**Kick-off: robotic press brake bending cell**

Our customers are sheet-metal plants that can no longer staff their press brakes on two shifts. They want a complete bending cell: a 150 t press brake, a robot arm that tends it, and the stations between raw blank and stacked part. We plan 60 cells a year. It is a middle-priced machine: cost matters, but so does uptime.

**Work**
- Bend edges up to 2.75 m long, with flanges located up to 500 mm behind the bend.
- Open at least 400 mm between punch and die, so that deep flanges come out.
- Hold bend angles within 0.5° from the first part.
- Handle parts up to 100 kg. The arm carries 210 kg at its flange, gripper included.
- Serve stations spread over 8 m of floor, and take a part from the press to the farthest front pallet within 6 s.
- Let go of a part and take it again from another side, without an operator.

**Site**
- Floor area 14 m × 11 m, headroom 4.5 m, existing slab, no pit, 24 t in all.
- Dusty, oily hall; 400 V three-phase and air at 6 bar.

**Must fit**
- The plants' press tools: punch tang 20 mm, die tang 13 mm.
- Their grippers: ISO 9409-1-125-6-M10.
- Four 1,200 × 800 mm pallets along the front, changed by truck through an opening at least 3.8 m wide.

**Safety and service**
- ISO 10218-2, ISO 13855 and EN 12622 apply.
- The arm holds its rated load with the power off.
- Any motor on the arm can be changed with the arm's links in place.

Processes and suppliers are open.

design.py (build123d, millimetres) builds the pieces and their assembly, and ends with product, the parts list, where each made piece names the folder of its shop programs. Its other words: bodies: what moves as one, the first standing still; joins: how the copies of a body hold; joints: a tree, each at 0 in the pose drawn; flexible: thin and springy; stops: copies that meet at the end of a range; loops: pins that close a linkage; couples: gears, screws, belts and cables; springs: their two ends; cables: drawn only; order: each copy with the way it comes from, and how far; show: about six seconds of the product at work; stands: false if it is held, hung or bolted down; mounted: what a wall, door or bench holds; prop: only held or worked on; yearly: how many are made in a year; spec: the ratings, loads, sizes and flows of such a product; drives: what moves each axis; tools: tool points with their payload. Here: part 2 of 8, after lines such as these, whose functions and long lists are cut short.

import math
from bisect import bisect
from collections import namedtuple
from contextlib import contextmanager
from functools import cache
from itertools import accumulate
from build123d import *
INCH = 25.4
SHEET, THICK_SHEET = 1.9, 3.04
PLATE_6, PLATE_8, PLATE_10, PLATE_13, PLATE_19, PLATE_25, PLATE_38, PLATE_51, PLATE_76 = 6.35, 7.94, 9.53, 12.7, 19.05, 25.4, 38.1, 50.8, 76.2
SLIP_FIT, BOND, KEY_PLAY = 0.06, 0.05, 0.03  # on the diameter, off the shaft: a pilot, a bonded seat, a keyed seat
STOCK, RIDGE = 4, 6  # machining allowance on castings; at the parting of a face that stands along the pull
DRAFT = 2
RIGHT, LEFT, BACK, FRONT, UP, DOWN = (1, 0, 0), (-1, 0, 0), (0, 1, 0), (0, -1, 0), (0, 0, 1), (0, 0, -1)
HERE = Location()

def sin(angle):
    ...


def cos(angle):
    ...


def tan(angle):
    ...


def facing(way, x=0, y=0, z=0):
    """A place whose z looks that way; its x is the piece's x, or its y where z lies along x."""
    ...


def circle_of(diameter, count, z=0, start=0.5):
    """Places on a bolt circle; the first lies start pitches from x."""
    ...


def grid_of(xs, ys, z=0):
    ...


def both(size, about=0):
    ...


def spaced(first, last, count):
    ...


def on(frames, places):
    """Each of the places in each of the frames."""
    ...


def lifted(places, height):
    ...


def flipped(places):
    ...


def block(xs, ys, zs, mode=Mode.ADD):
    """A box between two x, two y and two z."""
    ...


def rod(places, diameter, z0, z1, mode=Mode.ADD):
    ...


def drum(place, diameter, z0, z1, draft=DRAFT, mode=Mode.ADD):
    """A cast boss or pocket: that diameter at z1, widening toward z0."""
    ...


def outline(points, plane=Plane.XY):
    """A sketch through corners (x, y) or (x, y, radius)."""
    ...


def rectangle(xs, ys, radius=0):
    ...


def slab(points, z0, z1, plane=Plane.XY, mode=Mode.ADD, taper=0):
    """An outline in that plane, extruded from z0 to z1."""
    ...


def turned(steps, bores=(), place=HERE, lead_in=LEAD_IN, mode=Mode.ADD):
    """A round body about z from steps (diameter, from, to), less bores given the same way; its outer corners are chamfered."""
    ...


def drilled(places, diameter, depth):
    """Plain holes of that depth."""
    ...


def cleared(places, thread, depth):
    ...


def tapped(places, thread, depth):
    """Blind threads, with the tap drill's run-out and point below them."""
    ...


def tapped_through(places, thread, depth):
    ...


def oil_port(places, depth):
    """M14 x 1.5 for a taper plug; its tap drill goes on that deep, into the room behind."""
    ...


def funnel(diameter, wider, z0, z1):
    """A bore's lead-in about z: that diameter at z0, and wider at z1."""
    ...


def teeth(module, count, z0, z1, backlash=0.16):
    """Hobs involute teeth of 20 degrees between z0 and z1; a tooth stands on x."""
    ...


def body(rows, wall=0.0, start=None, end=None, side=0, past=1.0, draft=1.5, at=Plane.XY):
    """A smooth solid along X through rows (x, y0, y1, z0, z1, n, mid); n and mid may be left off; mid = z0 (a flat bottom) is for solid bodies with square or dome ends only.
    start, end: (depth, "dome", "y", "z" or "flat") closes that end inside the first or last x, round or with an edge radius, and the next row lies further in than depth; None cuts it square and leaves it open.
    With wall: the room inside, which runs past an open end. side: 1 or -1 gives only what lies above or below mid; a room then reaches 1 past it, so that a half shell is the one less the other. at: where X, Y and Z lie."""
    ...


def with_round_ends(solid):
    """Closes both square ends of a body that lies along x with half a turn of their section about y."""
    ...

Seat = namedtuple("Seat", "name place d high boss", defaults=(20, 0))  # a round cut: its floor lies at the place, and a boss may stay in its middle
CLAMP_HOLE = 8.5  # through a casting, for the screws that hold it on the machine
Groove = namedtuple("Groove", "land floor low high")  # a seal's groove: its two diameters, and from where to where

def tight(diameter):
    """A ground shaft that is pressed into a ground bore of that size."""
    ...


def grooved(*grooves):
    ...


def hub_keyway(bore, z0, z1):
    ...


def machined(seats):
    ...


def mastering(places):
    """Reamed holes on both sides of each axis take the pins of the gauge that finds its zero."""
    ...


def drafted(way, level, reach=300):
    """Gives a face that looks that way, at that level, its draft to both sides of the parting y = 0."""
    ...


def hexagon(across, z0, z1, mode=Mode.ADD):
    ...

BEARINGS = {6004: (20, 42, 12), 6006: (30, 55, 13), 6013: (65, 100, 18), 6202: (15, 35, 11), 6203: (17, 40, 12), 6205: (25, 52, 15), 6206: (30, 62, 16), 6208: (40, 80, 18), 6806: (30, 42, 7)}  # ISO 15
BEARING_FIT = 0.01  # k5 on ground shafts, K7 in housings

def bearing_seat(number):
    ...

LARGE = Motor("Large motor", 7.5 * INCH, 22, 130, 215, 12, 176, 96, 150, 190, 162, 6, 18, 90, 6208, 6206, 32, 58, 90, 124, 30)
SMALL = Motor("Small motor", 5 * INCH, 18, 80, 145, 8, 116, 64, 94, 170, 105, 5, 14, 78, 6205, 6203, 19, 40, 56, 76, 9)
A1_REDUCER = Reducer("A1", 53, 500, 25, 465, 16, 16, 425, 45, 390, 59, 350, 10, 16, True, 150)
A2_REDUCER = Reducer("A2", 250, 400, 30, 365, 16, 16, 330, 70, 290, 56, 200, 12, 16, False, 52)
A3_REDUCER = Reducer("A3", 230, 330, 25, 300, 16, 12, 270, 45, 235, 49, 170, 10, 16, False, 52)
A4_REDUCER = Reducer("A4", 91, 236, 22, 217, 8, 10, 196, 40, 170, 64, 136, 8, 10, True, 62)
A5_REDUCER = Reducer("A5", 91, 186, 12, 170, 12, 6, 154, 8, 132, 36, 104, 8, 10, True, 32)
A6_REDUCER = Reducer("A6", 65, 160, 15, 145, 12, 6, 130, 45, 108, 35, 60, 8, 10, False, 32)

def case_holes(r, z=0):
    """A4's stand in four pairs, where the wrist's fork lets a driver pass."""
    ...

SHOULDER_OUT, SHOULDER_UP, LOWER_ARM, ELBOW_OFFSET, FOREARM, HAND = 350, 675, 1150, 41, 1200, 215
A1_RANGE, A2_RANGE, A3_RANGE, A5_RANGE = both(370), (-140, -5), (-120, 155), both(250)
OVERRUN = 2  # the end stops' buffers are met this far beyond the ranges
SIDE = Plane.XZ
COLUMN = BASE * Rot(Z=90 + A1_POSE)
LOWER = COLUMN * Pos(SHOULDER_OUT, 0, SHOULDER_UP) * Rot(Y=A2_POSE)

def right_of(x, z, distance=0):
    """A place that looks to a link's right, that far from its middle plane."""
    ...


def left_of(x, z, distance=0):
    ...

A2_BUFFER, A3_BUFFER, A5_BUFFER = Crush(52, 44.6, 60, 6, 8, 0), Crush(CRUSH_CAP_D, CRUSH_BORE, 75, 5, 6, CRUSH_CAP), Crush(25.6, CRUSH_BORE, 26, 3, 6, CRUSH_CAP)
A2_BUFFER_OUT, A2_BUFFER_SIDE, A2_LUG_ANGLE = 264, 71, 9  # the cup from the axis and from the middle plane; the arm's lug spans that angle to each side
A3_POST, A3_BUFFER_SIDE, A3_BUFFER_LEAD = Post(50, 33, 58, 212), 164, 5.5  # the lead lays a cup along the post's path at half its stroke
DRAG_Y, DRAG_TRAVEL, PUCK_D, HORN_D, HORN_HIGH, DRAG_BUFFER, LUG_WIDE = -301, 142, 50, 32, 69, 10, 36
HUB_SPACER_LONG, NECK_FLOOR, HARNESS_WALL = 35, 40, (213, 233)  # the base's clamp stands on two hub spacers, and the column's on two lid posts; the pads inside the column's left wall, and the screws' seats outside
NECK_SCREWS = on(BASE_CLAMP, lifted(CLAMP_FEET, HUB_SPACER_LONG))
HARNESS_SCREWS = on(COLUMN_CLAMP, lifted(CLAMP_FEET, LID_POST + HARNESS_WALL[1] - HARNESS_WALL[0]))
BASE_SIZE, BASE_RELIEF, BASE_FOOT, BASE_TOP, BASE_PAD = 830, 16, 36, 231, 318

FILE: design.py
BASE_BOLTS = [Pos(i * a, j * b, BASE_FOOT - STOCK) for i in (-1, 1) for j in (-1, 1) for a, b in ((354, 283), (283, 354))]  # M24
TUNNEL_X, TUNNEL_Z, TUNNEL_TOP = (280, 372), (46, 178), 192
NECK_Y, NECK_WIDE, NECK_HIGH = -335, 320, 205
BASE_CLAMPS = [*grid_of((-180, 180), (-300,), BASE_FOOT), *grid_of((-110, 110), (315,), BASE_FOOT), *grid_of(both(430), both(700), BASE_FOOT)]
A1_SEAT = Pos(Z=BASE_TOP)
BASE_SEATS = [Seat("reducer face", A1_SEAT, 600), Seat("reducer pilot", Pos(Z=BASE_TOP - 50), A1_REDUCER.pilot, 60), *(Seat("foot pad", facing(DOWN, x, y), 230) for x in both(2 * BASE_PAD) for y in both(2 * BASE_PAD)),
              *(Seat("bolt spot face", place, 50, 12) for place in BASE_BOLTS)]


@cache
def base_skin():
    half, waists = BASE_SIZE / 2, (398, 345)
    quarter = [(waists[0], 170, 50), (half, 235, 50), (half, 315, 60), (315, half, 60), (235, half, 50), (150, waists[1], 50)]
    with BuildPart() as skin:
        slab([(i * x, j * y, r) for i, j in ((1, 1), (-1, 1), (-1, -1), (1, -1)) for x, y, r in quarter[:: i * j]], BASE_RELIEF, BASE_FOOT, taper=DRAFT)
        for k in range(4):
            slab([(392, 240, 20), (392, 306, 40), (306, 392, 40), (240, 392, 20), (240, 310), (310, 240)], BASE_RELIEF, -STOCK, Plane.XY.rotated((0, 0, 90 * k)), taper=5)
        drum(HERE, 508, 20, BASE_TOP + STOCK, draft=6)
        for side in (-1, 1):
            loft([outline(rectangle((side * 150, side * out), both(long), 24), Plane.XY.offset(z)) for z, out, long in ((20, 392, 480), (TUNNEL_TOP, 384, 300))], ruled=True)
        slab(rectangle(both(NECK_WIDE), (NECK_Y, 0), 20), 20, NECK_HIGH, taper=DRAFT)
    return skin.part


@cache
def base_rooms():
    with BuildPart() as room:
        revolve(outline([(0, -70), (255, -70), (262, BASE_RELIEF), (246, BASE_TOP - 56), (A1_REDUCER.pilot / 2 - STOCK, BASE_TOP - 42), (A1_REDUCER.pilot / 2 - STOCK, BASE_TOP + STOCK), (200, BASE_TOP + 60), (0, BASE_TOP + 60)], Plane.XZ), Axis.Z)
        slab(rectangle(both(NECK_WIDE - 40), (NECK_FLOOR, NECK_HIGH - 20), 25), 0, -NECK_Y + 2, SIDE)
    with BuildPart() as tunnels:
        for side in (-1, 1):
            slab(rectangle([side * x for x in TUNNEL_X], TUNNEL_Z, 16), *both(470), SIDE)
    return [room.part, *tunnels.solids()]


@cache
def make_base():
    with BuildPart() as base:
        add(base_skin())
        add(base_rooms(), mode=Mode.SUBTRACT)
        machined(BASE_SEATS)
        cleared(BASE_BOLTS, 24, BASE_FOOT)
        drilled(BASE_CLAMPS, CLAMP_HOLE, BASE_FOOT)
        cleared(lifted(NECK_SCREWS, NECK_FLOOR - BASE_RELIEF), 6, NECK_FLOOR - BASE_RELIEF)
        tapped_through(circle_of(A1_REDUCER.bolts, A1_REDUCER.count, BASE_TOP), 16, 54)
        tapped_through(lifted(LID_SCREWS, -THICK_SHEET), 12, 45)
        mastering(Pos(sum(TUNNEL_X) / 2, 0, TUNNEL_TOP))
    return base.part


# ---------------------------------------------------------------- rotating column
A1_MODULE, A1_TEETH, A1_PINION_TEETH = 2.5, 100, 24  # they run in the reducer's oil
A1_MOTOR_X = -A1_MODULE * (A1_TEETH + A1_PINION_TEETH) / 2
COLUMN_SOLE = BASE_TOP + A1_REDUCER.face
COLUMN_DECK, COLUMN_WALL = COLUMN_SOLE + 64, 14
A1_GEAR_Z, A1_GEAR_BORE, PINION_ROOM = (COLUMN_SOLE + 8, COLUMN_SOLE + 36), 135, 76
CABLE_TUBE_D, CABLE_TUBE_BORE = 4 * INCH, 3.75 * INCH
SHOULDER_FACE, SHOULDER_MOTOR = 20, 82
BALANCE_X, BALANCE_Z, BALANCE_BOSS, BALANCE_SIDE, BALANCE_EYE, BALANCE_LEVER, PIN_D = -410, 630, 155, 262, 2 * INCH, 190, 40
COLUMN_ROWS = [(-410, 485, 730, -185, 195, 3.5, 0), (-390, 484, 730, -186, 195, 3.5, 0), (-295, 412, 730, -215, 180, 3.5, 0), (-180, 335, 735, -235, 115, 4, 0), (-40, 322, 775, -240, 55, 4, 0),
               (120, 326, 850, -240, 30, 4, 0), (325, 440, 910, -235, 17, 4, 0), (SHOULDER_OUT, 440, 910, -235, 17, 4, 0)]
# A wall round the right of the A1 motor's well closes the tail into a box, and takes the counterbalance's pull to the deck and the A2 ring
WELL_WALL_PLAN = [(-357, 0), (-357, -176, 175), (-76, -176, 175), (80, 0)]
WELL_WALL_SIDE = [(-360, 480), (-182, COLUMN_DECK - 10), (85, COLUMN_DECK - 10), (85, 820), (-170, 712, 400), (-360, 706)]
A2_SEAT, A2_MOTOR = right_of(SHOULDER_OUT, SHOULDER_UP, SHOULDER_FACE), right_of(SHOULDER_OUT, SHOULDER_UP, -SHOULDER_MOTOR) * Rot(Z=90)
A1_MOTOR = facing(DOWN, A1_MOTOR_X, 0, COLUMN_DECK) * Rot(Z=-90)
BALANCE_SEAT = right_of(BALANCE_X, BALANCE_Z, BALANCE_SIDE - BALANCE_EYE / 2 - 1)
HOSE_HOLDER = right_of(-100, COLUMN_DECK - 18, 238)
A1_FILLER, TUBE_SEAL = facing(LEFT, -268, 0, COLUMN_DECK - 20), (CABLE_TUBE_D - 2 * BOND, 5 * INCH, 0.5 * INCH)
DRAG_LUG = [(262, 252, 5), (320, 252, 5), (320, 300, 20), (266, COLUMN_DECK), (225, COLUMN_DECK), (225, 305), (262, 290, 10)]
A2_STOPS = {way: right_of(SHOULDER_OUT, SHOULDER_UP) * Rot(Z=way * (A2_LUG_ANGLE + OVERRUN) - end) for way, end in zip((1, -1), A2_RANGE)}  # x lies in the buffer's face, and its lug that way along y
A2_BUFFERS = [stop * Pos(A2_BUFFER_OUT, 0, A2_BUFFER_SIDE) * Rot(X=way * (90 - DRAFT)) * Pos(Z=-A2_BUFFER.high) for way, stop in A2_STOPS.items()]
STOP_FACE = A2_BUFFER.high / cos(DRAFT) - A2_BUFFER_SIDE * tan(DRAFT)
STOP_LUG = [(216, STOP_FACE), (310, STOP_FACE), (310, 110, 30), (250, 175, 30), (166, 175)]
STOP_POCKET = [(228, 88, 10), (286, 88, 8), (286, 102, 8), (238, 152, 10), (200, 152, 10)]
STOP_EAR = [(190, -30), (310, STOP_FACE), (310, 110, 30), (250, 175, 30), (70, 190), (150, 110)]  # ties the lug into the A2 ring
COLUMN_CLAMPS = [Pos(x, y, COLUMN_DECK + STOCK) for x, y in ((30, -235), (-40, -232), (80, -225), (130, -205), (175, -168), (215, -120), (-165, -195), (-120, -205))]
HEAD_CLAMPS = on(right_of(SHOULDER_OUT, SHOULDER_UP), circle_of(292, 16))
COLUMN_SEATS = [
    Seat("carrier seat", facing(DOWN, z=COLUMN_SOLE), A1_REDUCER.carrier, 50), Seat("cable tube seat", facing(DOWN, z=COLUMN_DECK + 8), CABLE_TUBE_D, 40),
    Seat("A1 motor face", Pos(A1_MOTOR_X, 0, COLUMN_DECK), 272, 8), Seat("A1 motor pilot", Pos(A1_MOTOR_X, 0, COLUMN_DECK - 6), LARGE.pilot),
    Seat("pinion bore", facing(DOWN, A1_MOTOR_X, 0, COLUMN_DECK - 5), PINION_ROOM, 70),
    Seat("A2 reducer face", A2_SEAT, 440), Seat("A2 reducer pilot", A2_SEAT * Pos(Z=-A2_REDUCER.depth - 1), A2_REDUCER.pilot, 80),
    Seat("balancer face", BALANCE_SEAT, 130), Seat("balancer pin seat", BALANCE_SEAT * Pos(Z=-60), PIN_D, 70),
    Seat("A2 motor face", A2_MOTOR * Rot(X=180), 272, 8), Seat("A2 motor pilot", A2_MOTOR * Pos(Z=30) * Rot(X=180), LARGE.pilot, 40)]


def column_bosses():
    """The deck over the A1 gears, the A2 ring and the balancer's boss."""
    with BuildPart() as bosses:
        revolve(outline([(0, COLUMN_SOLE - RIDGE), (208, COLUMN_SOLE - RIDGE), (216, COLUMN_SOLE + 12), (268, COLUMN_SOLE + 28), (268, COLUMN_DECK + RIDGE), (0, COLUMN_DECK + RIDGE)], Plane.XZ), Axis.Z)
        drafted(DOWN, RIDGE - COLUMN_SOLE)
        drafted(UP, COLUMN_DECK + RIDGE)
        drum(right_of(SHOULDER_OUT, SHOULDER_UP), 424, 0, SHOULDER_FACE + STOCK)
        drum(right_of(SHOULDER_OUT, SHOULDER_UP), 2 * (212 + (SHOULDER_FACE + STOCK) * tan(DRAFT) - (SHOULDER_MOTOR + STOCK) * tan(10)), 0, -SHOULDER_MOTOR - STOCK, draft=10)
        drum(right_of(BALANCE_X, BALANCE_Z), 100, BALANCE_BOSS, BALANCE_SIDE - BALANCE_EYE / 2 - 1 + STOCK, draft=6)
        for way, stop in A2_STOPS.items():
            this_way, lug_top = lambda corners: [(x, way * y, *radius) for x, y, *radius in corners], A2_BUFFER_SIDE + A2_BUFFER.d / 2
            for corners, depth in ((STOP_LUG, lug_top), (STOP_EAR, 16), (STOP_EAR, -48)):
                slab(this_way(corners), 0, depth, Plane(stop), taper=DRAFT)
            for mouth, floor in ((lug_top, 38), (-48, -8)):
                slab(this_way(STOP_POCKET), mouth, floor, Plane(stop), Mode.SUBTRACT, taper=DRAFT)
        for side in (-1, 1):
            slab(DRAG_LUG, 0, side * LUG_WIDE / 2, SIDE, taper=DRAFT)
    return bosses.part


def well_wall():
    with BuildPart() as wall:
        slab(WELL_WALL_PLAN, COLUMN_SOLE, 830)
        slab(WELL_WALL_SIDE, 0, 200, SIDE, Mode.INTERSECT, taper=DRAFT)
    return wall.part


@cache
def column_skin():
    with BuildPart() as skin:
        add(with_round_ends(body(COLUMN_ROWS, at=SIDE)))
        add(well_wall())
        add(column_bosses())
        drum(HOSE_HOLDER, 60, 34, 0, draft=3, mode=Mode.SUBTRACT)
        for place in HARNESS_SCREWS:
            drum(place, 18, 12, 0, draft=10, mode=Mode.SUBTRACT)
    return skin.part


@cache
def column_rooms():
    with BuildPart() as room:
        add(with_round_ends(body(COLUMN_ROWS, COLUMN_WALL, past=0, at=SIDE)))
        add(column_bosses(), mode=Mode.SUBTRACT)
        for place in HARNESS_SCREWS:
            drum(place, 24, -2, HARNESS_WALL[0] - HARNESS_WALL[1], draft=10, mode=Mode.SUBTRACT)
        slab(rectangle((-335, -1), both(308), 153), COLUMN_DECK + STOCK, 830)  # the A1 motor's well
        slab([(20, SHOULDER_UP - 165, 50), (SHOULDER_OUT + 165, SHOULDER_UP - 165, 160), (SHOULDER_OUT + 165, SHOULDER_UP + 165, 160), (250, SHOULDER_UP + 165, 160)], -300, -SHOULDER_MOTOR - STOCK, SIDE)  # the A2 motor's window
        rod(HERE, CABLE_TUBE_D - 2 * STOCK, COLUMN_SOLE, COLUMN_DECK + 20)
        rod(Pos(X=A1_MOTOR_X), PINION_ROOM - 2 * STOCK, COLUMN_SOLE - 50, COLUMN_DECK + 20)
        rod(HERE, 268, COLUMN_SOLE - 50, A1_GEAR_Z[1] + 6)
        rod(A2_SEAT, A2_REDUCER.pilot - 2 * STOCK, -A2_REDUCER.depth - 7, 60)
        rod(A2_SEAT, LARGE.pilot - 2 * STOCK, -120, 0)
        rod(BALANCE_SEAT, PIN_D - 2 * STOCK, -130, 40)
    return [room.part]


@cache
def make_column():
    with BuildPart() as column:
        add(column_skin())
        add(column_rooms(), mode=Mode.SUBTRACT)
        machined(COLUMN_SEATS)
        tapped(flipped(circle_of(A1_REDUCER.out, A1_REDUCER.out_count, COLUMN_SOLE)), 16, 28)
        tapped(on(A2_SEAT, circle_of(A2_REDUCER.bolts, A2_REDUCER.count)), 16, 39)
        tapped_through(on(A2_MOTOR * Rot(X=180), circle_of(LARGE.bolts, 4)), 12, SHOULDER_MOTOR + SHOULDER_FACE - A2_REDUCER.depth - 7)
        rod(on(A1_MOTOR, circle_of(LARGE.bolts, 4)), 12, 0, 70, Mode.SUBTRACT)
        tapped(HOSE_HOLDER, 10, 20)
        tapped(A2_BUFFERS, A2_BUFFER.thread, 17)
        cleared(HARNESS_SCREWS, 6, HARNESS_WALL[1] - HARNESS_WALL[0])
        oil_port(A1_FILLER, 80)
        mastering([Rot(Z=-20) * facing(RIGHT, 268, 0, COLUMN_DECK - 16), Pos(SHOULDER_OUT - 12, 30, 908)])
        drilled(COLUMN_CLAMPS, CLAMP_HOLE, 80)
        rod(HEAD_CLAMPS, CLAMP_HOLE, -90, -40, Mode.SUBTRACT)
    return column.part


@cache
def a1_gear_blank():
    with BuildPart() as blank:
        turned([(A1_MODULE * (A1_TEETH + 2), *A1_GEAR_Z)], [(A1_GEAR_BORE, *A1_GEAR_Z)])
    return blank.part


@cache
def make_a1_gear():
    with BuildPart() as gear:
        add(a1_gear_blank())
        teeth(A1_MODULE, A1_TEETH, *A1_GEAR_Z)
    return gear.part


A1_PINION_Z = (COLUMN_DECK - A1_GEAR_Z[1] - 1, LARGE.stub)


@cache
def a1_pinion_blank():
    with BuildPart() as blank:
        turned([(50, 5, A1_PINION_Z[0]), (A1_MODULE * (A1_PINION_TEETH + 2), *A1_PINION_Z)], [(LARGE.end, 5, LARGE.stub)])
    return blank.part


@cache
def make_a1_pinion():
    with BuildPart() as pinion:
        add(a1_pinion_blank())
        teeth(A1_MODULE, A1_PINION_TEETH, *A1_PINION_Z)
        hub_keyway(LARGE.end, 5, LARGE.stub)
    return pinion.part


CABLE_TUBE_Z = (BASE_TOP - 60, COLUMN_DECK)


@cache
def make_cable_tube():
    with BuildPart() as guide:
        turned([(CABLE_TUBE_D - 2 * BOND, *CABLE_TUBE_Z)], [(CABLE_TUBE_BORE, *CABLE_TUBE_Z)])
    return guide.part


# ---------------------------------------------------------------- lower arm
ARM_PARTING, HUB_FLOOR = 200, 38
SHOULDER_HUB = SHOULDER_FACE + A2_REDUCER.face
ELBOW_FACE = 125
ELBOW_HUB = ELBOW_FACE + A3_REDUCER.face
ARM_ROWS = [(40, -150, 150, 110, 214, 3, 200), (200, -148, 148, 100, 298, 4, 200), (350, -122, 122, 125, 320, 4.5, 200), (600, -106, 106, 160, 328, 4.5, 200), (850, -114, 114, 172, 324, 4.5, 200),
            (1000, -144, 144, 178, 308, 4.5, 200), (1130, -168, 168, 180, 292, 4.5, 200), (1318, -168, 168, 180, 280, 4.5, 200)]
ARM_ROOM_ROWS = [(195, -125, 125, 122, 275, 4, 200), (350, -107, 107, 141, 305, 4.5, 220), (600, -91, 91, 175, 313, 4.5, 244), (850, -99, 99, 187, 309, 4.5, 248), (1005, -124, 124, 194, 292, 4.5, 244)]
ARM_WINDOWS = (400, 800)
ARM_BOSSES = [right_of(x, z, 332) for x in (260, 600, 940) for z in (-55, 55)]
EAR = (BALANCE_SIDE - BALANCE_EYE / 2 - 3, BALANCE_SIDE + BALANCE_EYE / 2 + 3, 320)
LEVER_SEAT = right_of(0, BALANCE_LEVER, EAR[2])
PIN_LOCK = grid_of(both(68), (0,))
ARM_CLAMPS = [right_of(x + dx, z, 300) for x in (0, LOWER_ARM) for dx in both(56) for z in both(36)]
SHOULDER_BOLTS = on(right_of(0, 0, SHOULDER_HUB + HUB_FLOOR), circle_of(A2_REDUCER.out, A2_REDUCER.out_count))
ELBOW_BOLTS = on(right_of(LOWER_ARM, 0, ELBOW_HUB + HUB_FLOOR), circle_of(A3_REDUCER.out, A3_REDUCER.out_count))
LUG_SPREAD = (ARM_PARTING - A2_BUFFER_SIDE) * tan(DRAFT) / cos(A2_LUG_ANGLE)
ARM_LUG = [(x, side * (x * tan(A2_LUG_ANGLE) + LUG_SPREAD)) for x, side in ((204, -1), (310, -1), (310, 1), (204, 1))]
A3_STOPS = {way: right_of(LOWER_ARM, 0) * Rot(Z=way * ((A3_RANGE[1] - A3_RANGE[0]) / 2 + OVERRUN)) * Pos(X=A3_POST.out) * Rot(Z=way * A3_BUFFER_LEAD) * Pos(Y=way * A3_POST.d / 2)
            for way in (1, -1)}  # x lies in the cap's face, and the cup that way along y
A3_BUFFERS = [stop * Pos(Z=A3_BUFFER_SIDE) * Rot(X=way * (90 + DRAFT)) * Pos(Z=-A3_BUFFER.high) for way, stop in A3_STOPS.items()]
ELBOW_LUG_FACE, ELBOW_LUG_WIDE, ELBOW_LUG_TIP = A3_BUFFER.high / cos(DRAFT) - (ARM_PARTING - A3_BUFFER_SIDE) * tan(DRAFT), 46, 151
ELBOW_LUG_HALF = [*((p.X, p.Z) for p in ((A3_STOPS[1] * Pos(x, ELBOW_LUG_FACE)).position for x in both(ELBOW_LUG_WIDE))), (LOWER_ARM - 258, 36)]
FOLD_ROOM, FOLD_FLOOR = 40, 187  # each cup lies in a trough, with room for its folds
ARM_SEATS = [
    Seat("A2 carrier seat", left_of(0, 0, -SHOULDER_HUB), A2_REDUCER.carrier, 50, 120), Seat("A3 carrier seat", left_of(LOWER_ARM, 0, -ELBOW_HUB), A3_REDUCER.carrier, 20, 110),
    Seat("A2 screw seat", right_of(0, 0, SHOULDER_HUB + HUB_FLOOR), 232, 8, 168), Seat("A3 screw seat", right_of(LOWER_ARM, 0, ELBOW_HUB + HUB_FLOOR), 202, 8, 138),
    Seat("ear face", LEVER_SEAT, 112), Seat("pin bore", right_of(0, BALANCE_LEVER, EAR[0] - 36), PIN_D, 130), *(Seat("box seat", place, 44) for place in ARM_BOSSES)]


@cache
def lower_arm_skin():
    with BuildPart() as skin:
        add(body(ARM_ROWS, end=(168, "z"), at=SIDE))
        revolve(outline([(0, SHOULDER_HUB - STOCK), (182, SHOULDER_HUB - STOCK, 6), (202, ARM_PARTING), (200, 216, 10), (0, 216)], Plane.XY.rotated((0, 0, 180))), Axis.Y)
        slab(ARM_LUG, ARM_PARTING, A2_BUFFER_SIDE - A2_BUFFER.d / 2, SIDE, taper=DRAFT)
        slab([(160, -75), (215, -38), (215, 38), (160, 75)], ARM_PARTING, SHOULDER_HUB + 8, SIDE, taper=DRAFT)
        slab([(230, -15, 8), (284, -22, 8), (284, 22, 8), (230, 15, 8)], A2_BUFFER_SIDE - A2_BUFFER.d / 2, 108, SIDE, Mode.SUBTRACT, taper=DRAFT)
        drum(right_of(LOWER_ARM, 0), 290, ARM_PARTING, ELBOW_HUB - STOCK, draft=12)
        ear = [(-62, BALANCE_LEVER + 70, 54), (-55, 60), (150, 20), (290, 60), (290, 100)]
        slab(ear, ARM_PARTING, EAR[2] + STOCK, SIDE, taper=DRAFT)
        slab(ear, ARM_PARTING, 150, SIDE, taper=8)
        for place in ARM_BOSSES:
            drum(place, 34, -50, STOCK, draft=8)
        for way, stop in A3_STOPS.items():
            slab(rectangle(both(FOLD_ROOM), (-way * A3_POST.d, way * (A3_BUFFER.high + 5))), A3_BUFFER_SIDE, FOLD_FLOOR, Plane(stop), Mode.SUBTRACT, taper=DRAFT)
        slab(ELBOW_LUG_HALF + [(x, -z) for x, z in ELBOW_LUG_HALF[::-1]], ARM_PARTING, ELBOW_LUG_TIP, SIDE, taper=DRAFT)
        for x, face in ((0, SHOULDER_HUB), (LOWER_ARM, ELBOW_HUB)):
            drum(right_of(x, 0), 126, face - STOCK, face + 6, draft=20, mode=Mode.SUBTRACT)
    return skin.part


@cache
def lower_arm_rooms():
    with BuildPart() as room:
        add(body(ARM_ROOM_ROWS, start=(30, "flat"), end=(30, "flat"), at=SIDE))
        slab([(180, -100), (180, -138), (310, -158), (400, -130), (400, -100)], *both(300), mode=Mode.SUBTRACT)  # a thicker wall under the lug
        slab([(830, -170), (830, -184), (885, -202), (1020, -202), (1020, -170)], *both(300), mode=Mode.SUBTRACT)  # and under the elbow's lug and troughs
        for x in ARM_WINDOWS:
            slab(rectangle(both(170, x), both(84), 40), 280, 390, SIDE, taper=DRAFT)
    with BuildPart() as shoulder:
        drum(right_of(0, 0), 300, 216.5, SHOULDER_HUB + HUB_FLOOR + STOCK, draft=10)
        drum(right_of(0, 0), 284, 200, 380)
        slab([(-130, 90), (95, 90), (120, 128), (330, 140), (330, 300), (-130, 300)], *EAR[:2], SIDE)
        rod(right_of(0, 0), 336, 216.5, EAR[1])
    with BuildPart() as elbow:
        drum(right_of(LOWER_ARM, 0), 236, 340, ELBOW_HUB + HUB_FLOOR + STOCK, draft=10)
    return [room.part, shoulder.part, elbow.part]


@cache
def make_lower_arm():
    with BuildPart() as arm:
        add(lower_arm_skin())
        add(lower_arm_rooms(), mode=Mode.SUBTRACT)
        machined(ARM_SEATS)
        cleared(SHOULDER_BOLTS + ELBOW_BOLTS, 16, HUB_FLOOR)
        drilled(ARM_CLAMPS, CLAMP_HOLE, 240)
        tapped(ARM_BOSSES, 8, 14)
        tapped(on([floor for floor, _ in HUB_FLOORS.values()], HUB_SPACERS), 6, 11)
        tapped(on(LEVER_SEAT, PIN_LOCK), 8, 16)
        tapped(A3_BUFFERS, A3_BUFFER.thread, 14)
        mastering([Rot(Z=9) * facing(LEFT, -203, -80), Pos(LOWER_ARM - 10, -ARM_PARTING - 14, 167)])
    return arm.part


# ---------------------------------------------------------------- counterbalance: z runs from the column's pin to the lever's pin, and y along the pins
BALANCE_FROM = COLUMN * Pos(BALANCE_X, -BALANCE_SIDE, BALANCE_Z)
BALANCE_TO = LOWER * Pos(0, -BALANCE_SIDE, BALANCE_LEVER)
BALANCE_LENGTH = (BALANCE_TO.position - BALANCE_FROM.position).length
BALANCE_WAY = BALANCE_TO.position - BALANCE_FROM.position
BALANCE = Plane(BALANCE_FROM.position, x_dir=COLUMN.y_axis.direction.cross(BALANCE_WAY), z_dir=BALANCE_WAY).location
# The rod side holds 110 bar with the arm upright and 175 with it level: 42 kN on a lever of 182 take 7.6 kN m off A2. The slits beside the eye vent the other side
BARREL_D, BARREL_TUBE_BORE, BARREL_BORE, BARREL_Z = 3.75 * INCH, 2.5 * INCH, 64, (70, 365)
MANIFOLD_Z, MANIFOLD_WIDE, MANIFOLD_LONG = (BARREL_Z[1], BARREL_Z[1] + 1.5 * INCH), 3.5 * INCH, 290
BALANCE_ROD_D, BALANCE_ROD_LONG, BOTTLE_X, BOTTLE_D, BUSH_D = 32, 490, 122, 140, 46
BARREL_SCREWS, BARREL_STEP, BARREL_CORD = circle_of(82, 8), (71.4, 2.05), 2.62  # the O-ring's step
ROD_STUD, PISTON_LONG, ROD_BUSH = 20, 36, (BALANCE_ROD_D, 36, 30)
BALANCE_BAND = Groove(BARREL_BORE - 0.5, BARREL_BORE - 3, *both(10.2, 10 - BALANCE_ROD_LONG))
BALANCE_GROOVE = Groove(BARREL_BORE - 0.5, 53, *both(4.2, 24 - BALANCE_ROD_LONG))

@cache
def make_balancer_barrel():
    step_z = BARREL_Z[1] - BARREL_STEP[1]
    with BuildPart() as barrel:
        turned([(BARREL_D, *BARREL_Z)], [(BARREL_BORE, BARREL_Z[0], step_z), (BARREL_STEP[0], step_z, BARREL_Z[1])], lead_in=0.4)
        tapped(lifted(BARREL_SCREWS, BARREL_Z[1]), 6, 14)
    return barrel.part


def eye_outline(radius, neck, long):
    return [(-neck / 2, long), (-neck / 2, radius + 4), (-radius, radius * 0.5, 20), (-radius, -radius, radius - 1), (radius, -radius, radius - 1), (radius, radius * 0.5, 20), (neck / 2, radius + 4), (neck / 2, long)]


EYE_SEATS = [Seat("bush seat", right_of(0, 0, -BALANCE_EYE / 2 - 0.5), BUSH_D, 60)]


@cache
def eye_blank(radius, neck, long):
    with BuildPart() as blank:
        slab(eye_outline(radius, neck, long), *both(BALANCE_EYE), SIDE)
    return blank.part


BARREL_EYE, ROD_EYE = (58, 96, BARREL_Z[0]), (40, 48, 66)


@cache
def make_barrel_eye():
    with BuildPart() as eye:
        add(eye_blank(*BARREL_EYE))
        machined(EYE_SEATS)
    return eye.part


@cache
def make_rod_eye():
    with BuildPart() as eye:
        add(eye_blank(*ROD_EYE))
        machined(EYE_SEATS)
        tapped(Pos(Z=ROD_EYE[2]), ROD_STUD, 29)
    return eye.part


@cache
def make_balancer_rod():
    """With its piston; z = 0 is the lever's pin."""
    end = -BALANCE_ROD_LONG
    with BuildPart() as piston_rod:
        turned([(BALANCE_BAND.land, end, end + PISTON_LONG), (BALANCE_ROD_D - SLIP_FIT, end + PISTON_LONG, -ROD_EYE[2])])
        grooved(BALANCE_BAND, BALANCE_GROOVE)
        tapped(Pos(Z=-ROD_EYE[2]), ROD_STUD, 29)
    return piston_rod.part


MANIFOLD_SEATS = [Seat("rod bore", facing(DOWN, z=MANIFOLD_Z[1] + 0.5), ROD_BUSH[1], 50), Seat("seal seat", facing(DOWN, z=MANIFOLD_Z[0] + 8), 44)]  # the oil holds the seal in its seat
GALLERY_Z, FEED_X = MANIFOLD_Z[0] + 23, 27
GAUGE, PRESSURE_SWITCH = (facing(FRONT, x, -MANIFOLD_WIDE / 2, GALLERY_Z) for x in (-85, 85))
GALLERY_ENDS = [facing((side, 0, 0), side * MANIFOLD_LONG / 2, 0, GALLERY_Z) for side in (1, -1)]
OIL_WAYS = (*((end, 14, MANIFOLD_LONG / 2 - FEED_X) for end in GALLERY_ENDS), *((facing(DOWN, x, 0, MANIFOLD_Z[0]), 6.8, 21) for x in both(2 * FEED_X)), *((place, 6.8, MANIFOLD_WIDE / 2) for place in (GAUGE, PRESSURE_SWITCH)))


@cache
def manifold_blank():
    with BuildPart() as blank:
        block(both(MANIFOLD_LONG), both(MANIFOLD_WIDE), MANIFOLD_Z)
    return blank.part


def make_balancer_manifold(oil_ways=OIL_WAYS):
    """Guides the rod, and leads the oil from the barrel to both bottles and the gauge."""
    with BuildPart() as manifold:
        add(manifold_blank())
        machined(MANIFOLD_SEATS)
        cleared(lifted(BARREL_SCREWS, MANIFOLD_Z[1]), 6, MANIFOLD_Z[1] - MANIFOLD_Z[0])
        tapped(flipped(grid_of(both(2 * BOTTLE_X), (0,), MANIFOLD_Z[0])), 18, 15)
        tapped([GAUGE, PRESSURE_SWITCH], 14, 13)
        tapped(GALLERY_ENDS, 18, 11)
        for place, d, depth in oil_ways:
            revolve(outline([(0, 0), (d / 2, 0), (d / 2, -depth), (0, -depth - d / 2 / tan(59))], Plane(place * Plane.XZ.location)), Axis(place), mode=Mode.SUBTRACT)
    return manifold.part


@cache
def make_accumulator():
    with BuildPart() as bottle:
        with Locations((0, 0, 88)):
            Sphere(BOTTLE_D / 2)
        turned([(18, -12, 0), (40, 0, 150), (24, 150, 176)])
    return bottle.part


@cache
def make_pressure_gauge():
    with BuildPart() as gauge:
        turned([(14, -10, 0), (19, 0, 12), (63, 12, 38)], lead_in=1.5)
    return gauge.part


@cache
def make_pressure_switch():
    with BuildPart() as switch:
        turned([(14, -10, 0), (22, 0, 36)])
        hexagon(24, 0, 10)
    return switch.part


@cache
def make_fill_valve():
    with BuildPart() as valve:
        turned([(18, -8, 0), (17, 0, 26)])
        hexagon(24, 0, 8)
    return valve.part


@cache
def make_bellows():
    start, end = MANIFOLD_Z[1], BALANCE_LENGTH - ROD_EYE[2]
    folds = [(42 - 12 * (k % 2 == 0), z) for k, z in enumerate(spaced(start + 16, end - 14, 23))]
    with BuildPart() as bellows:
        revolve(outline([(28, start), *folds, (22, end), (19, end), *((r - 3, z) for r, z in folds[::-1]), (25, start)], Plane.XZ), Axis.Z)
    return bellows.part


COLUMN_PIN, LEVER_PIN = (-58, BALANCE_EYE + 2), (EAR[0] - 34 - EAR[2], 0)
PIN_SCREWS = grid_of((0,), both(22))


@cache
def make_balancer_pin(span, pressed):
    """Its first 58 are tight in the column, or it slides into the lever."""
    low, high = span
    with BuildPart() as pin:
        turned([(tight(PIN_D), low, 0), (PIN_D - SLIP_FIT, 0, high)] if pressed else [(PIN_D - SLIP_FIT, low, high)], lead_in=1)
        tapped(lifted(PIN_SCREWS, high), 8, 16)
    return pin.part


@cache
def make_pin_cap():
    with BuildPart() as cap:
        rod(HERE, 100, 0, PLATE_6)
        cleared(lifted(PIN_SCREWS, PLATE_6), 8, PLATE_6)
    return cap.part


@cache
def make_pin_lock():
    with BuildPart() as lock:
        slab(rectangle(both(100), both(48), 22), 0, PLATE_6)
        cleared(lifted(PIN_LOCK + PIN_SCREWS, PLATE_6), 8, PLATE_6)
    return lock.part


# ---------------------------------------------------------------- forearm: x is the A4 axis, from the elbow
WRIST_MODULE, WRIST_TEETH, WRIST_PINION_TEETH, GEAR_WIDE = 2, 52, 28, 18
SHAFT_CIRCLE = WRIST_MODULE * (WRIST_TEETH + WRIST_PINION_TEETH) / 2
SHAFT_ANGLES = {"A4": 90, "A5": -37, "A6": 217}
HOUSING_BACK, HOUSING_FRONT, HOUSING_WALL, EXTENSION_END, PLATE_END = -215, 300, 12, 640, 662
TUBE_D, TUBE_FLANGE, TUBE_BORE, TUBE_BOLTS = 236, 296, 7.75 * INCH, 274
HOUSING_ROWS = [(HOUSING_BACK - RIDGE, -136, 160, -146, 146, 5, 0), (-130, -140, 180, -134, 122, 4.5, 0), (0, -142, 205, -122, 116, 4, 0), (140, -146, 180, -130, 124, 3, 0),
                (240, -150, 154, -148, 146, 2.2, 0), (HOUSING_FRONT + RIDGE, -151, 151, -152, 152, 2, 0)]
A3_SEAT, A3_MOTOR = right_of(0, ELBOW_OFFSET, ELBOW_FACE), right_of(0, ELBOW_OFFSET, -ELBOW_FACE)
HOUSING_NOSE = facing(RIGHT, HOUSING_FRONT)
A3_STOP = right_of(0, ELBOW_OFFSET, 142) * Rot(Z=sum(A3_RANGE) / 2) * Pos(X=A3_POST.out)
POST_EAR = [(-62, -56), (52, -52, 50), (52, 52, 50), (-62, 56)]  # ties the stop post into the A3 ring
VALVE_BOX_Z = 220
VALVE_BOSSES = grid_of((-150, 150), (0,), VALVE_BOX_Z)
BRACKET_BOSS_X, BRACKET_BOSS_Z = 217, 180  # a rib across the top carries the hose guide
BRACKET_BOSSES = grid_of((BRACKET_BOSS_X,), both(44), BRACKET_BOSS_Z)


def along(x):
    """A place on the forearm's axis that looks forward."""
    return facing(RIGHT, x)


def shaft_line(axis, x=0):
    """A place on that axis's drive shaft; its x points away from the forearm's axis."""
    return along(x) * Rot(Z=SHAFT_ANGLES[axis]) * Pos(X=SHAFT_CIRCLE)


def wrist_motor(axis):
    return shaft_line(axis, HOUSING_BACK) * Rot(Z=-SHAFT_ANGLES[axis] + {"A4": 90, "A5": 180, "A6": 180}[axis])


HOUSING_SEATS = [
    Seat("A3 reducer face", A3_SEAT, 356, 24), Seat("A3 reducer pilot", A3_SEAT * Pos(Z=-50), A3_REDUCER.pilot, 60),
    Seat("A3 motor face", A3_MOTOR * Rot(X=180), 290), Seat("A3 motor pilot", A3_MOTOR * Pos(Z=30) * Rot(X=180), LARGE.pilot, 40),
    Seat("front face", HOUSING_NOSE, 340), Seat("extension pilot", HOUSING_NOSE * Pos(Z=-8), 230),
    Seat("motor face", facing(LEFT, HOUSING_BACK), 460), *(Seat("wrist motor pilot", wrist_motor(axis) * Pos(Z=8) * Rot(X=180), SMALL.pilot, 40) for axis in SHAFT_ANGLES),
    Seat("stop post face", A3_STOP, 140), Seat("stop post seat", A3_STOP * Pos(Z=-A3_POST.sunk), A3_POST.d, 64), *(Seat("valve box seat", place, 50) for place in VALVE_BOSSES),
    *(Seat("guide bracket seat", place, 64) for place in BRACKET_BOSSES)]


def housing_bosses():
    with BuildPart() as bosses:
        drum(A3_SEAT, 336, -ELBOW_FACE, STOCK)
        drum(A3_MOTOR * Rot(X=180), 336 - 2 * (ELBOW_FACE + STOCK) * (tan(16) - tan(DRAFT)), -ELBOW_FACE, STOCK, draft=16)
        slab(POST_EAR, -120, STOCK, Plane(A3_STOP), taper=DRAFT)
        for place in VALVE_BOSSES:
            drum(place, 36, -62, STOCK, draft=12)
        for side in (-1, 1):
            slab(rectangle(both(38, BRACKET_BOSS_X), (140, BRACKET_BOSS_Z + STOCK)), 0, side * 42, SIDE, taper=DRAFT)
    return bosses.part


@cache
def arm_housing_skin():
    with BuildPart() as skin:
        add(body(HOUSING_ROWS, at=SIDE))
        add(housing_bosses())
        drafted(LEFT, RIDGE - HOUSING_BACK)
        drafted(RIGHT, HOUSING_FRONT + RIDGE)
    return skin.part


@cache
def arm_housing_rooms():
    with BuildPart() as room:
        add(body(HOUSING_ROWS, HOUSING_WALL, at=SIDE))
        block((HOUSING_BACK + 32, HOUSING_FRONT - 28), both(600), both(600), Mode.INTERSECT)
        for face, diameter, thick in ((A3_SEAT, 330, 32), (A3_SEAT, 384, 12), (A3_MOTOR * Rot(X=180), 250, 22), (A3_MOTOR * Rot(X=180), 316, 12)):
            rod(face, diameter, -thick, 40, Mode.SUBTRACT)
        slab(POST_EAR, -A3_POST.sunk - 5, 0, Plane(A3_STOP), Mode.SUBTRACT)
        rod(A3_STOP, A3_POST.d - 2 * STOCK, -A3_POST.sunk - 16, 40)
        rod(along(0), 222, 180, HOUSING_FRONT + 60)
        rod(A3_SEAT, A3_REDUCER.pilot - 2 * STOCK, -48, 60)
        rod(A3_MOTOR, LARGE.pilot - 2 * STOCK, -60, 40)
        for axis in SHAFT_ANGLES:
            rod(wrist_motor(axis), SMALL.pilot - 2 * STOCK, -50, 40)
    return [room.part]


@cache
def make_arm_housing():
    with BuildPart() as housing:
        add(arm_housing_skin())
        add(arm_housing_rooms(), mode=Mode.SUBTRACT)
        machined(HOUSING_SEATS)
        tapped(on(A3_SEAT, circle_of(A3_REDUCER.bolts, A3_REDUCER.count)), 12, 28)
        tapped_through(on(A3_MOTOR * Rot(X=180), circle_of(LARGE.bolts, 4)), 12, 23)
        tapped(VALVE_BOSSES, 10, 25)
        tapped(BRACKET_BOSSES, 8, 17)
        mastering(Pos(0, 15 - ELBOW_FACE, ELBOW_OFFSET + 169))
        tapped(on(HOUSING_NOSE, circle_of(TUBE_BOLTS, 12)), 10, 19.5)
        tapped(on([wrist_motor(axis) * Rot(X=180) for axis in SHAFT_ANGLES], circle_of(SMALL.bolts, 4)), 8, 24)
    return housing.part


TUBE_FLANGE_THICK, TUBE_SEAT = 18, 200
CASE_SCREWS = case_holes(A4_REDUCER)


@cache
def make_arm_extension():
    """z runs along the forearm, from the elbow."""
    neck = HOUSING_FRONT + TUBE_FLANGE_THICK
    with BuildPart() as extension:
        revolve(outline([(TUBE_BORE / 2, HOUSING_FRONT - 6), (114.4, HOUSING_FRONT - 6), (115 - SLIP_FIT / 2, HOUSING_FRONT - 5.4), (115 - SLIP_FIT / 2, HOUSING_FRONT), (TUBE_FLANGE / 2, HOUSING_FRONT),
                         (TUBE_FLANGE / 2, neck - 1), (TUBE_FLANGE / 2 - 1, neck), (127, neck), (127, neck + 150), (TUBE_D / 2, EXTENSION_END),
                         (TUBE_SEAT / 2, EXTENSION_END), (TUBE_SEAT / 2, EXTENSION_END - 6), (TUBE_BORE / 2, EXTENSION_END - 6)], Plane.XZ), Axis.Z)
        cleared(circle_of(TUBE_BOLTS, 12, neck), 10, TUBE_FLANGE_THICK)
        tapped(lifted(CASE_SCREWS, EXTENSION_END), 10, 31)
    return extension.part


# The wrist's input gears lie in three planes; A4's is the foremost
A4_SEAT_X, GEAR_ROOM_END = 790, 730
GEAR_X = {"A6": PLATE_END + 4, "A5": PLATE_END + 25, "A4": PLATE_END + 46}
GEAR_BORES, A6_BAR = {"A4": 55, "A5": 28, "A6": 19}, 13 * INCH / 16
A5_HUB = 1.5  # to each side; it leaves 1.5 to the next gears, where the housings add up to 0.5 either way
PINION_SHAFT_X = (EXTENSION_END - 34, GEAR_ROOM_END + 12)
SHAFT_PLACES = [Rot(Z=angle) * Pos(X=SHAFT_CIRCLE) for angle in SHAFT_ANGLES.values()]
CASE_DOWELS, SHAFT_SEAL = circle_of(206, 2, PLATE_END, start=0), (20, 35, 7)
CASE_PLUGS = [Rot(Z=angle) * facing(RIGHT, TUBE_D / 2, 0, PLATE_END + 15) for angle in (30, 270)]  # filler and drain of the gears' oil bath
TUBE_BEARING_X = GEAR_ROOM_END + 6  # clear of the A4 gear's press fit
PLATE_SEATS = [*(Seat("pinion bearing seat", place * Pos(Z=PLATE_END - 12), bearing_seat(6004)) for place in SHAFT_PLACES), *(Seat("shaft hole", place * Pos(Z=EXTENSION_END - 5.5), SHAFT_SEAL[1], 30) for place in SHAFT_PLACES)]
CASE_SEATS = [*(Seat("pinion room", place * Pos(Z=GEAR_ROOM_END) * Rot(X=180), 65, 80) for place in SHAFT_PLACES),
              *(Seat("pinion bearing seat", place * Pos(Z=GEAR_ROOM_END + 12) * Rot(X=180), bearing_seat(6004)) for place in SHAFT_PLACES),
              *(Seat("relief", place * Pos(Z=GEAR_ROOM_END + 14) * Rot(X=180), 34) for place in SHAFT_PLACES)]


@cache
def bearing_plate_blank():
    with BuildPart() as blank:
        turned([(TUBE_SEAT - 2 * SLIP_FIT, EXTENSION_END - 5, EXTENSION_END), (TUBE_D, EXTENSION_END, PLATE_END)], [(30, PLATE_END - 14, PLATE_END - 12), (bearing_seat(6203), PLATE_END - 12, PLATE_END)])
    return blank.part


@cache
def make_bearing_plate():
    with BuildPart() as plate:
        add(bearing_plate_blank())
        machined(PLATE_SEATS)
        cleared(lifted(CASE_SCREWS, PLATE_END), 10, PLATE_END - EXTENSION_END)
        drilled(CASE_DOWELS, 10, 12)
    return plate.part


@cache
def gear_case_blank():
    pocket = A4_SEAT_X - A4_REDUCER.depth - 2
    with BuildPart() as blank:
        turned([(TUBE_D, PLATE_END, A4_SEAT_X)], [(114, PLATE_END, GEAR_ROOM_END), (70, GEAR_ROOM_END, pocket), (A4_REDUCER.pilot, pocket, A4_SEAT_X)])
    return blank.part


@cache
def make_gear_case():
    with BuildPart() as case:
        add(gear_case_blank())
        machined(CASE_SEATS)
        cleared(lifted(CASE_SCREWS, A4_SEAT_X), 10, A4_SEAT_X - PLATE_END)
        drilled(flipped(CASE_DOWELS), 10 + KEY_PLAY, 14)
        oil_port(CASE_PLUGS, 65)
        mastering(Rot(Z=90) * facing(RIGHT, TUBE_D / 2, 0, A4_SEAT_X - 15))
    return case.part


def gear_span(axis):
    return GEAR_X[axis], GEAR_X[axis] + GEAR_WIDE


@cache
def wrist_gear_blank(axis):
    with BuildPart() as blank:
        (low, high), hub = gear_span(axis), A5_HUB * (axis == "A5")
        rim = (WRIST_MODULE * (WRIST_TEETH + 2), low, high)
        turned([(48, low - hub, low), rim, (48, high, high + hub)] if hub else [rim], [(GEAR_BORES[axis], low - hub, high + hub)])
    return blank.part


@cache
def make_wrist_gear(axis):
    with BuildPart() as gear:
        add(wrist_gear_blank(axis))
        teeth(WRIST_MODULE, WRIST_TEETH, *gear_span(axis))
    return gear.part


@cache
def pinion_shaft_blank(axis):
    (start, end), (low, high) = PINION_SHAFT_X, gear_span(axis)
    with BuildPart() as blank:
        turned([(tight(SMALL.end), start, start + 32), (20 + BEARING_FIT, start + 32, PLATE_END), (26, PLATE_END, low), (WRIST_MODULE * (WRIST_PINION_TEETH + 2), low, high),
                (26, high, GEAR_ROOM_END), (20 + BEARING_FIT, GEAR_ROOM_END, end)])
    return blank.part


@cache
def make_pinion_shaft(axis):
    with BuildPart() as shaft:
        add(pinion_shaft_blank(axis))
        teeth(WRIST_MODULE, WRIST_PINION_TEETH, *gear_span(axis))
    return shaft.part


HEX_BAR, COUPLING_D, COUPLING_LONG, HEX_DEEP = 0.75 * INCH, 33, 62, 26
COUPLING_X = (HOUSING_BACK + 6, PINION_SHAFT_X[0] + 28)
DRIVE_SHAFT_X = (COUPLING_X[0] + COUPLING_LONG - HEX_DEEP + 0.5, COUPLING_X[1] - COUPLING_LONG + HEX_DEEP - 0.5)


@cache
def coupling_blank():
    with BuildPart() as blank:
        turned([(COUPLING_D, 0, COUPLING_LONG)], [(SMALL.end, 0, COUPLING_LONG)])
        funnel(SMALL.end, COUPLING_D - 4, COUPLING_LONG - 8, COUPLING_LONG)  # finds a shaft that lies 3 off
    return blank.part


@cache
def make_shaft_coupling():
    with BuildPart() as coupling:
        add(coupling_blank())
        hexagon(HEX_BAR + BOND, COUPLING_LONG - HEX_DEEP, COUPLING_LONG, Mode.SUBTRACT)
    return coupling.part


@cache
def make_drive_shaft():
    with BuildPart() as shaft:
        hexagon(HEX_BAR, *DRIVE_SHAFT_X)
    return shaft.part


# ---------------------------------------------------------------- wrist: x is the A4 axis, from the wrist's centre
WRIST_BACK = A4_SEAT_X + A4_REDUCER.face - FOREARM
FORK_ROOT, FORK_GAP, FORK_SEAT, FORK_SIDE, FORK_R, FORK_TAIL_R = -160, 84, 104, 150, 112, 68
CROSS_X = {"A5": -275, "A6": -210}  # the cross shafts
SWING_SIDE, SWING_R, SWING_FACE = FORK_SEAT + A5_REDUCER.thick - A5_REDUCER.face, 74, 150
BEVEL_D, BEVEL_BACK, SLEEVE_D, SLEEVE_FLANGE, SLEEVE_BOLTS, SLEEVE_NOSE = 60, 42, 65, 94, 80, 46
PULLEY_D, PULLEY_Z, BELT_WIDE, BELT_THICK = 52, (126, 146), 15, 3.6  # HTD 5M, 36 teeth, pitch circle 57.3; drawn to the roots of its teeth
BEVEL_ROOM, NECK_BEARING_X, NECK_CAP_BOLTS = 72, WRIST_BACK + THICK_SHEET + 13, 86
NECK_WASHER = (48, 72, THICK_SHEET)  # between the A4 carrier and the neck bearing, which the bevel gear pushes back
# Each bevel gear bears on its bearing through a spacer, which is faced to set the mesh; two more behind the pulley take thrust the other way
SPACERS = {"Bevel spacer": (20.1, 26, SLEEVE_NOSE - BEVEL_BACK), "Tube spacer": (30.1, 37, CROSS_X["A5"] - BEVEL_BACK - NECK_BEARING_X),
           "Shaft spacer": (18.1, 26, 4)}
# The A6 shaft is located by its rear bearing. The front one slides in the neck cap, and a wave spring pushes it back, the way that the bevel gear's thrust goes
WAVE_SPRING, WAVE_ROOM, WAVE_STRIP, SLIDING_SEAT = (28, 34.5), 2, 0.4, 0.02
CROSS_SEAL, SWING_SEAL = (25, 37, 7), (SLEEVE_D, 90, 10)  # DIN 3760, lips toward the oil: on each cross shaft, and in the swing housing behind its bearing
BEVEL_TEETH, BEVEL_FACE = 30, 11
HALF_TOOTH = Rot(Z=180 / BEVEL_TEETH)
FORK_PLUGS = [Pos(-240, 0, side * 80) * Rot(Y=90 - side * 99) for side in (1, -1)]  # filler and drain of the bevel gears' oil
SWING_PLUGS = [facing((0, 0, side), z=side * SWING_R) for side in (1, -1)]
ROOT_HIGH, A5_STOP_ANGLE = 51, A5_RANGE[1] + OVERRUN  # the fork's root is cut back above and below the neck cap, square to the cups
A5_STOPS = [Rot(X=turn) * Rot(Y=-A5_STOP_ANGLE) * facing(DOWN, SWING_FACE + A6_REDUCER.thick / 2, 0, A6_REDUCER.flange / 2 + A5_BUFFER.high) for turn in (0, 180)]
CARTRIDGES = {"A5": left_of(CROSS_X["A5"], 0), "A6": right_of(CROSS_X["A6"], 0), "A6 middle": right_of(0, 0)}
# Each belt is 10 longer than its centres ask; its idler bends it in by 30 or more, and the eccentric takes up 2.5 of length either way
IDLER_D, IDLER_THROW, IDLER_SCREW, IDLER_X, IDLER_Z = 40, 5, 29, -130, {"A5": 13, "A6": 18.3}
IDLERS = {axis: side(0, 0, FORK_SEAT) * Pos(IDLER_X, IDLER_Z[axis]) for axis, side in (("A5", left_of), ("A6", right_of))}
A5_SEAT = right_of(0, 0, -FORK_SEAT - A5_REDUCER.thick)
COVER_SCREWS = [Pos(104 * cos(a), 104 * sin(a)) for a in (-90, -30, 30, 90)] + [Pos(CROSS_X["A5"] + 60 * cos(a), 60 * sin(a)) for a in (120, 240)] + grid_of((-140,), both(163))


def fork_outline(inset=0):
    """A fork arm from the side: round about the wrist's centre, tapering to the cross shafts."""
    big, small, span = FORK_R - inset, FORK_TAIL_R - inset, -CROSS_X["A5"]
    slope = math.degrees(math.asin((big - small) / span))
    touch = lambda x, r, side: (x - r * sin(slope), side * r * cos(slope))
    with BuildSketch() as sketch:
        with BuildLine():
            ThreePointArc(touch(0, big, -1), (big, 0), touch(0, big, 1))
            Line(touch(0, big, 1), touch(-span, small, 1))
            ThreePointArc(touch(-span, small, 1), (-span - small, 0), touch(-span, small, -1))
            Line(touch(-span, small, -1), touch(0, big, -1))
        make_face()
    return sketch.sketch


FORK_SEATS = [
    Seat("carrier seat", facing(LEFT, WRIST_BACK), A4_REDUCER.carrier), Seat("bearing seat", facing(LEFT, NECK_BEARING_X), bearing_seat(6006)), Seat("shaft hole", facing(LEFT, NECK_BEARING_X + 10), 48),
    Seat("washer seat", facing(LEFT, WRIST_BACK + NECK_WASHER[2]), NECK_WASHER[1] + 0.4),
    Seat("cap face", along(FORK_ROOT), 104, 8), Seat("cap seat", along(FORK_ROOT - 14), BEVEL_ROOM + 2),
    Seat("left cover face", left_of(-115, 0, FORK_SIDE), 500), Seat("right cover face", right_of(-115, 0, FORK_SIDE), 500),
    Seat("A5 reducer face", left_of(0, 0, FORK_SEAT), A5_REDUCER.flange + 2, 8), Seat("A5 reducer pilot", left_of(0, 0, FORK_GAP - 2), A5_REDUCER.pilot, 30),
    *(Seat("idler seat", place, 26, 8) for place in IDLERS.values()), *(Seat("sleeve face", place * Pos(Z=FORK_SEAT), SLEEVE_FLANGE + 4, 8) for place in CARTRIDGES.values()),
    *(Seat("sleeve bore", place * Pos(Z=FORK_GAP - 4), SLEEVE_D + SLIP_FIT, 40) for place in CARTRIDGES.values())]


@cache
def wrist_fork_skin():
    with BuildPart() as skin:
        for side in (-1, 1):
            loft([SIDE * fork_outline(-5), SIDE.offset(side * (FORK_SIDE + STOCK)) * fork_outline()], ruled=True)
        revolve(outline([(WRIST_BACK - RIDGE, 0), (WRIST_BACK - RIDGE, 94), (WRIST_BACK + 22, 94, 8), (WRIST_BACK + 75, 62), (WRIST_BACK + 75, 0)]), Axis.X)
        drafted(LEFT, RIDGE - WRIST_BACK)
    return skin.part


@cache
def wrist_fork_rooms():
    with BuildPart() as gap:
        seat = A5_STOPS[0].position
        half = [(FORK_ROOT + STOCK, ROOT_HIGH), *((seat.X + (z - seat.Z) / tan(A5_STOP_ANGLE), z) for z in (ROOT_HIGH, 130)), (170, 130)]
        slab(half + [(x, -z) for x, z in half[::-1]], *both(2 * FORK_GAP), SIDE)
        slab([(-312, -42, 12), (-208, -64, 15), (-182, -30, 15), (-182, 30, 15), (-208, 64, 15), (-312, 42, 12)], *both(2 * FORK_GAP - 4), SIDE)
        rod(along(0), BEVEL_ROOM - 2, NECK_BEARING_X + 8, FORK_ROOT + 20)
        rod(left_of(0, 0), A5_REDUCER.pilot - 2 * STOCK, 0, FORK_SEAT + 10)
        for side in (-1, 1):
            loft([SIDE.offset(side * z) * fork_outline(inset) for z, inset in ((FORK_SEAT + STOCK, 17), (FORK_SIDE + 40, 15))], ruled=True)
        for place in CARTRIDGES.values():
            rod(place, SLEEVE_D - 2 * STOCK, 0, FORK_SEAT + 10)
        rod(CARTRIDGES["A6"], SLEEVE_D + 4, 0, FORK_GAP - 2)
    return [gap.part]


@cache
def make_wrist_fork():
    with BuildPart() as fork:
        add(wrist_fork_skin())
        add(wrist_fork_rooms(), mode=Mode.SUBTRACT)
        machined(FORK_SEATS)
        tapped(on(facing(LEFT, WRIST_BACK), circle_of(A4_REDUCER.out, A4_REDUCER.out_count)), 10, 20.5)
        tapped(on(along(FORK_ROOT), circle_of(NECK_CAP_BOLTS, 4)), 5, 13)
        tapped(on(left_of(0, 0, FORK_SEAT), circle_of(A5_REDUCER.bolts, A5_REDUCER.count)), 6, 14.6)
        tapped(on(lifted(list(CARTRIDGES.values()), FORK_SEAT), circle_of(SLEEVE_BOLTS, 4)), 6, 14)
        tapped(list(IDLERS.values()), 8, 13)
        tapped(A5_STOPS, A5_BUFFER.thread, 10)
        oil_port(FORK_PLUGS, 32)
        mastering([Pos(WRIST_BACK + 10, 0, 94), Pos(0, FORK_SEAT - 9, FORK_R + 2)])
        tapped(on([left_of(0, 0, FORK_SIDE), right_of(0, 0, FORK_SIDE)], COVER_SCREWS), 5, 12)
    return fork.part


@cache
def make_wrist_cover():
    with BuildPart() as cover:
        extrude(fork_outline(), COVER_THICK)
        cleared(lifted(COVER_SCREWS, COVER_THICK), 5, COVER_THICK)
    return cover.part


NECK_CAP_THICK, COVER_THICK = 5, 4.76


@cache
def make_flat_ring(bore, outside, thick):
    with BuildPart() as ring:
        turned([(outside, 0, thick)], [(bore, 0, thick)], lead_in=0)
    return ring.part


@cache
def make_neck_cap():
    """Shuts the bevel gears' room and carries the A6 shaft's front bearing."""
    with BuildPart() as cap:
        turned([(BEVEL_ROOM + 2 - SLIP_FIT, -13, 0), (100, 0, NECK_CAP_THICK)], [(BEARINGS[6202][1] + SLIDING_SEAT, -13, BEARINGS[6202][2] + WAVE_ROOM - 13)])
        cleared(circle_of(NECK_CAP_BOLTS, 4, NECK_CAP_THICK), 5, NECK_CAP_THICK)
    return cap.part


@cache
def make_wave_spring():
    """Three waves, drawn 0.2 into the bearing that it presses on."""
    rise = WAVE_ROOM - WAVE_STRIP + 0.2
    section_at = lambda angle: Rot(Z=angle) * Pos(Z=rise * (1 - cos(3 * angle)) / 2) * outline(rectangle([d / 2 for d in WAVE_SPRING], (0, WAVE_STRIP)), Plane.XZ)
    with BuildPart() as spring:
        for start in (0, 120, 240):
            loft([section_at(angle) for angle in spaced(start, start + 120, 9)], ruled=True)
    return spring.part


def wrist_x(x):
    return FOREARM + x


@cache
def make_a5_tube():
    """z runs along the forearm, from the elbow."""
    (gear, gear_end), apex = both(GEAR_WIDE + 2 * A5_HUB, sum(gear_span("A5")) / 2), wrist_x(CROSS_X["A5"])
    with BuildPart() as shaft:
        turned([(tight(GEAR_BORES["A5"]), gear, gear_end), (30 + BEARING_FIT, gear_end, TUBE_BEARING_X + 7), (33, TUBE_BEARING_X + 7, wrist_x(NECK_BEARING_X) - 13),
                (30 + BEARING_FIT, wrist_x(NECK_BEARING_X) - 13, apex - BEVEL_BACK), (tight(28), apex - BEVEL_BACK, apex - 22)], [(0.875 * INCH, gear, apex - 22)])
    return shaft.part


@cache
def make_a6_shaft():
    gear_end, shoulder = gear_span("A6")[1], wrist_x(CROSS_X["A6"]) - BEVEL_BACK - SPACERS["Shaft spacer"][2]
    with BuildPart() as shaft:
        turned([(17 + BEARING_FIT, PLATE_END - 12, PLATE_END), (tight(GEAR_BORES["A6"]), PLATE_END, gear_end), (A6_BAR, gear_end, shoulder),
                (tight(18), shoulder, wrist_x(FORK_ROOT) - 13), (15 + BEARING_FIT, wrist_x(FORK_ROOT) - 13, wrist_x(FORK_ROOT) - 2)])
    return shaft.part
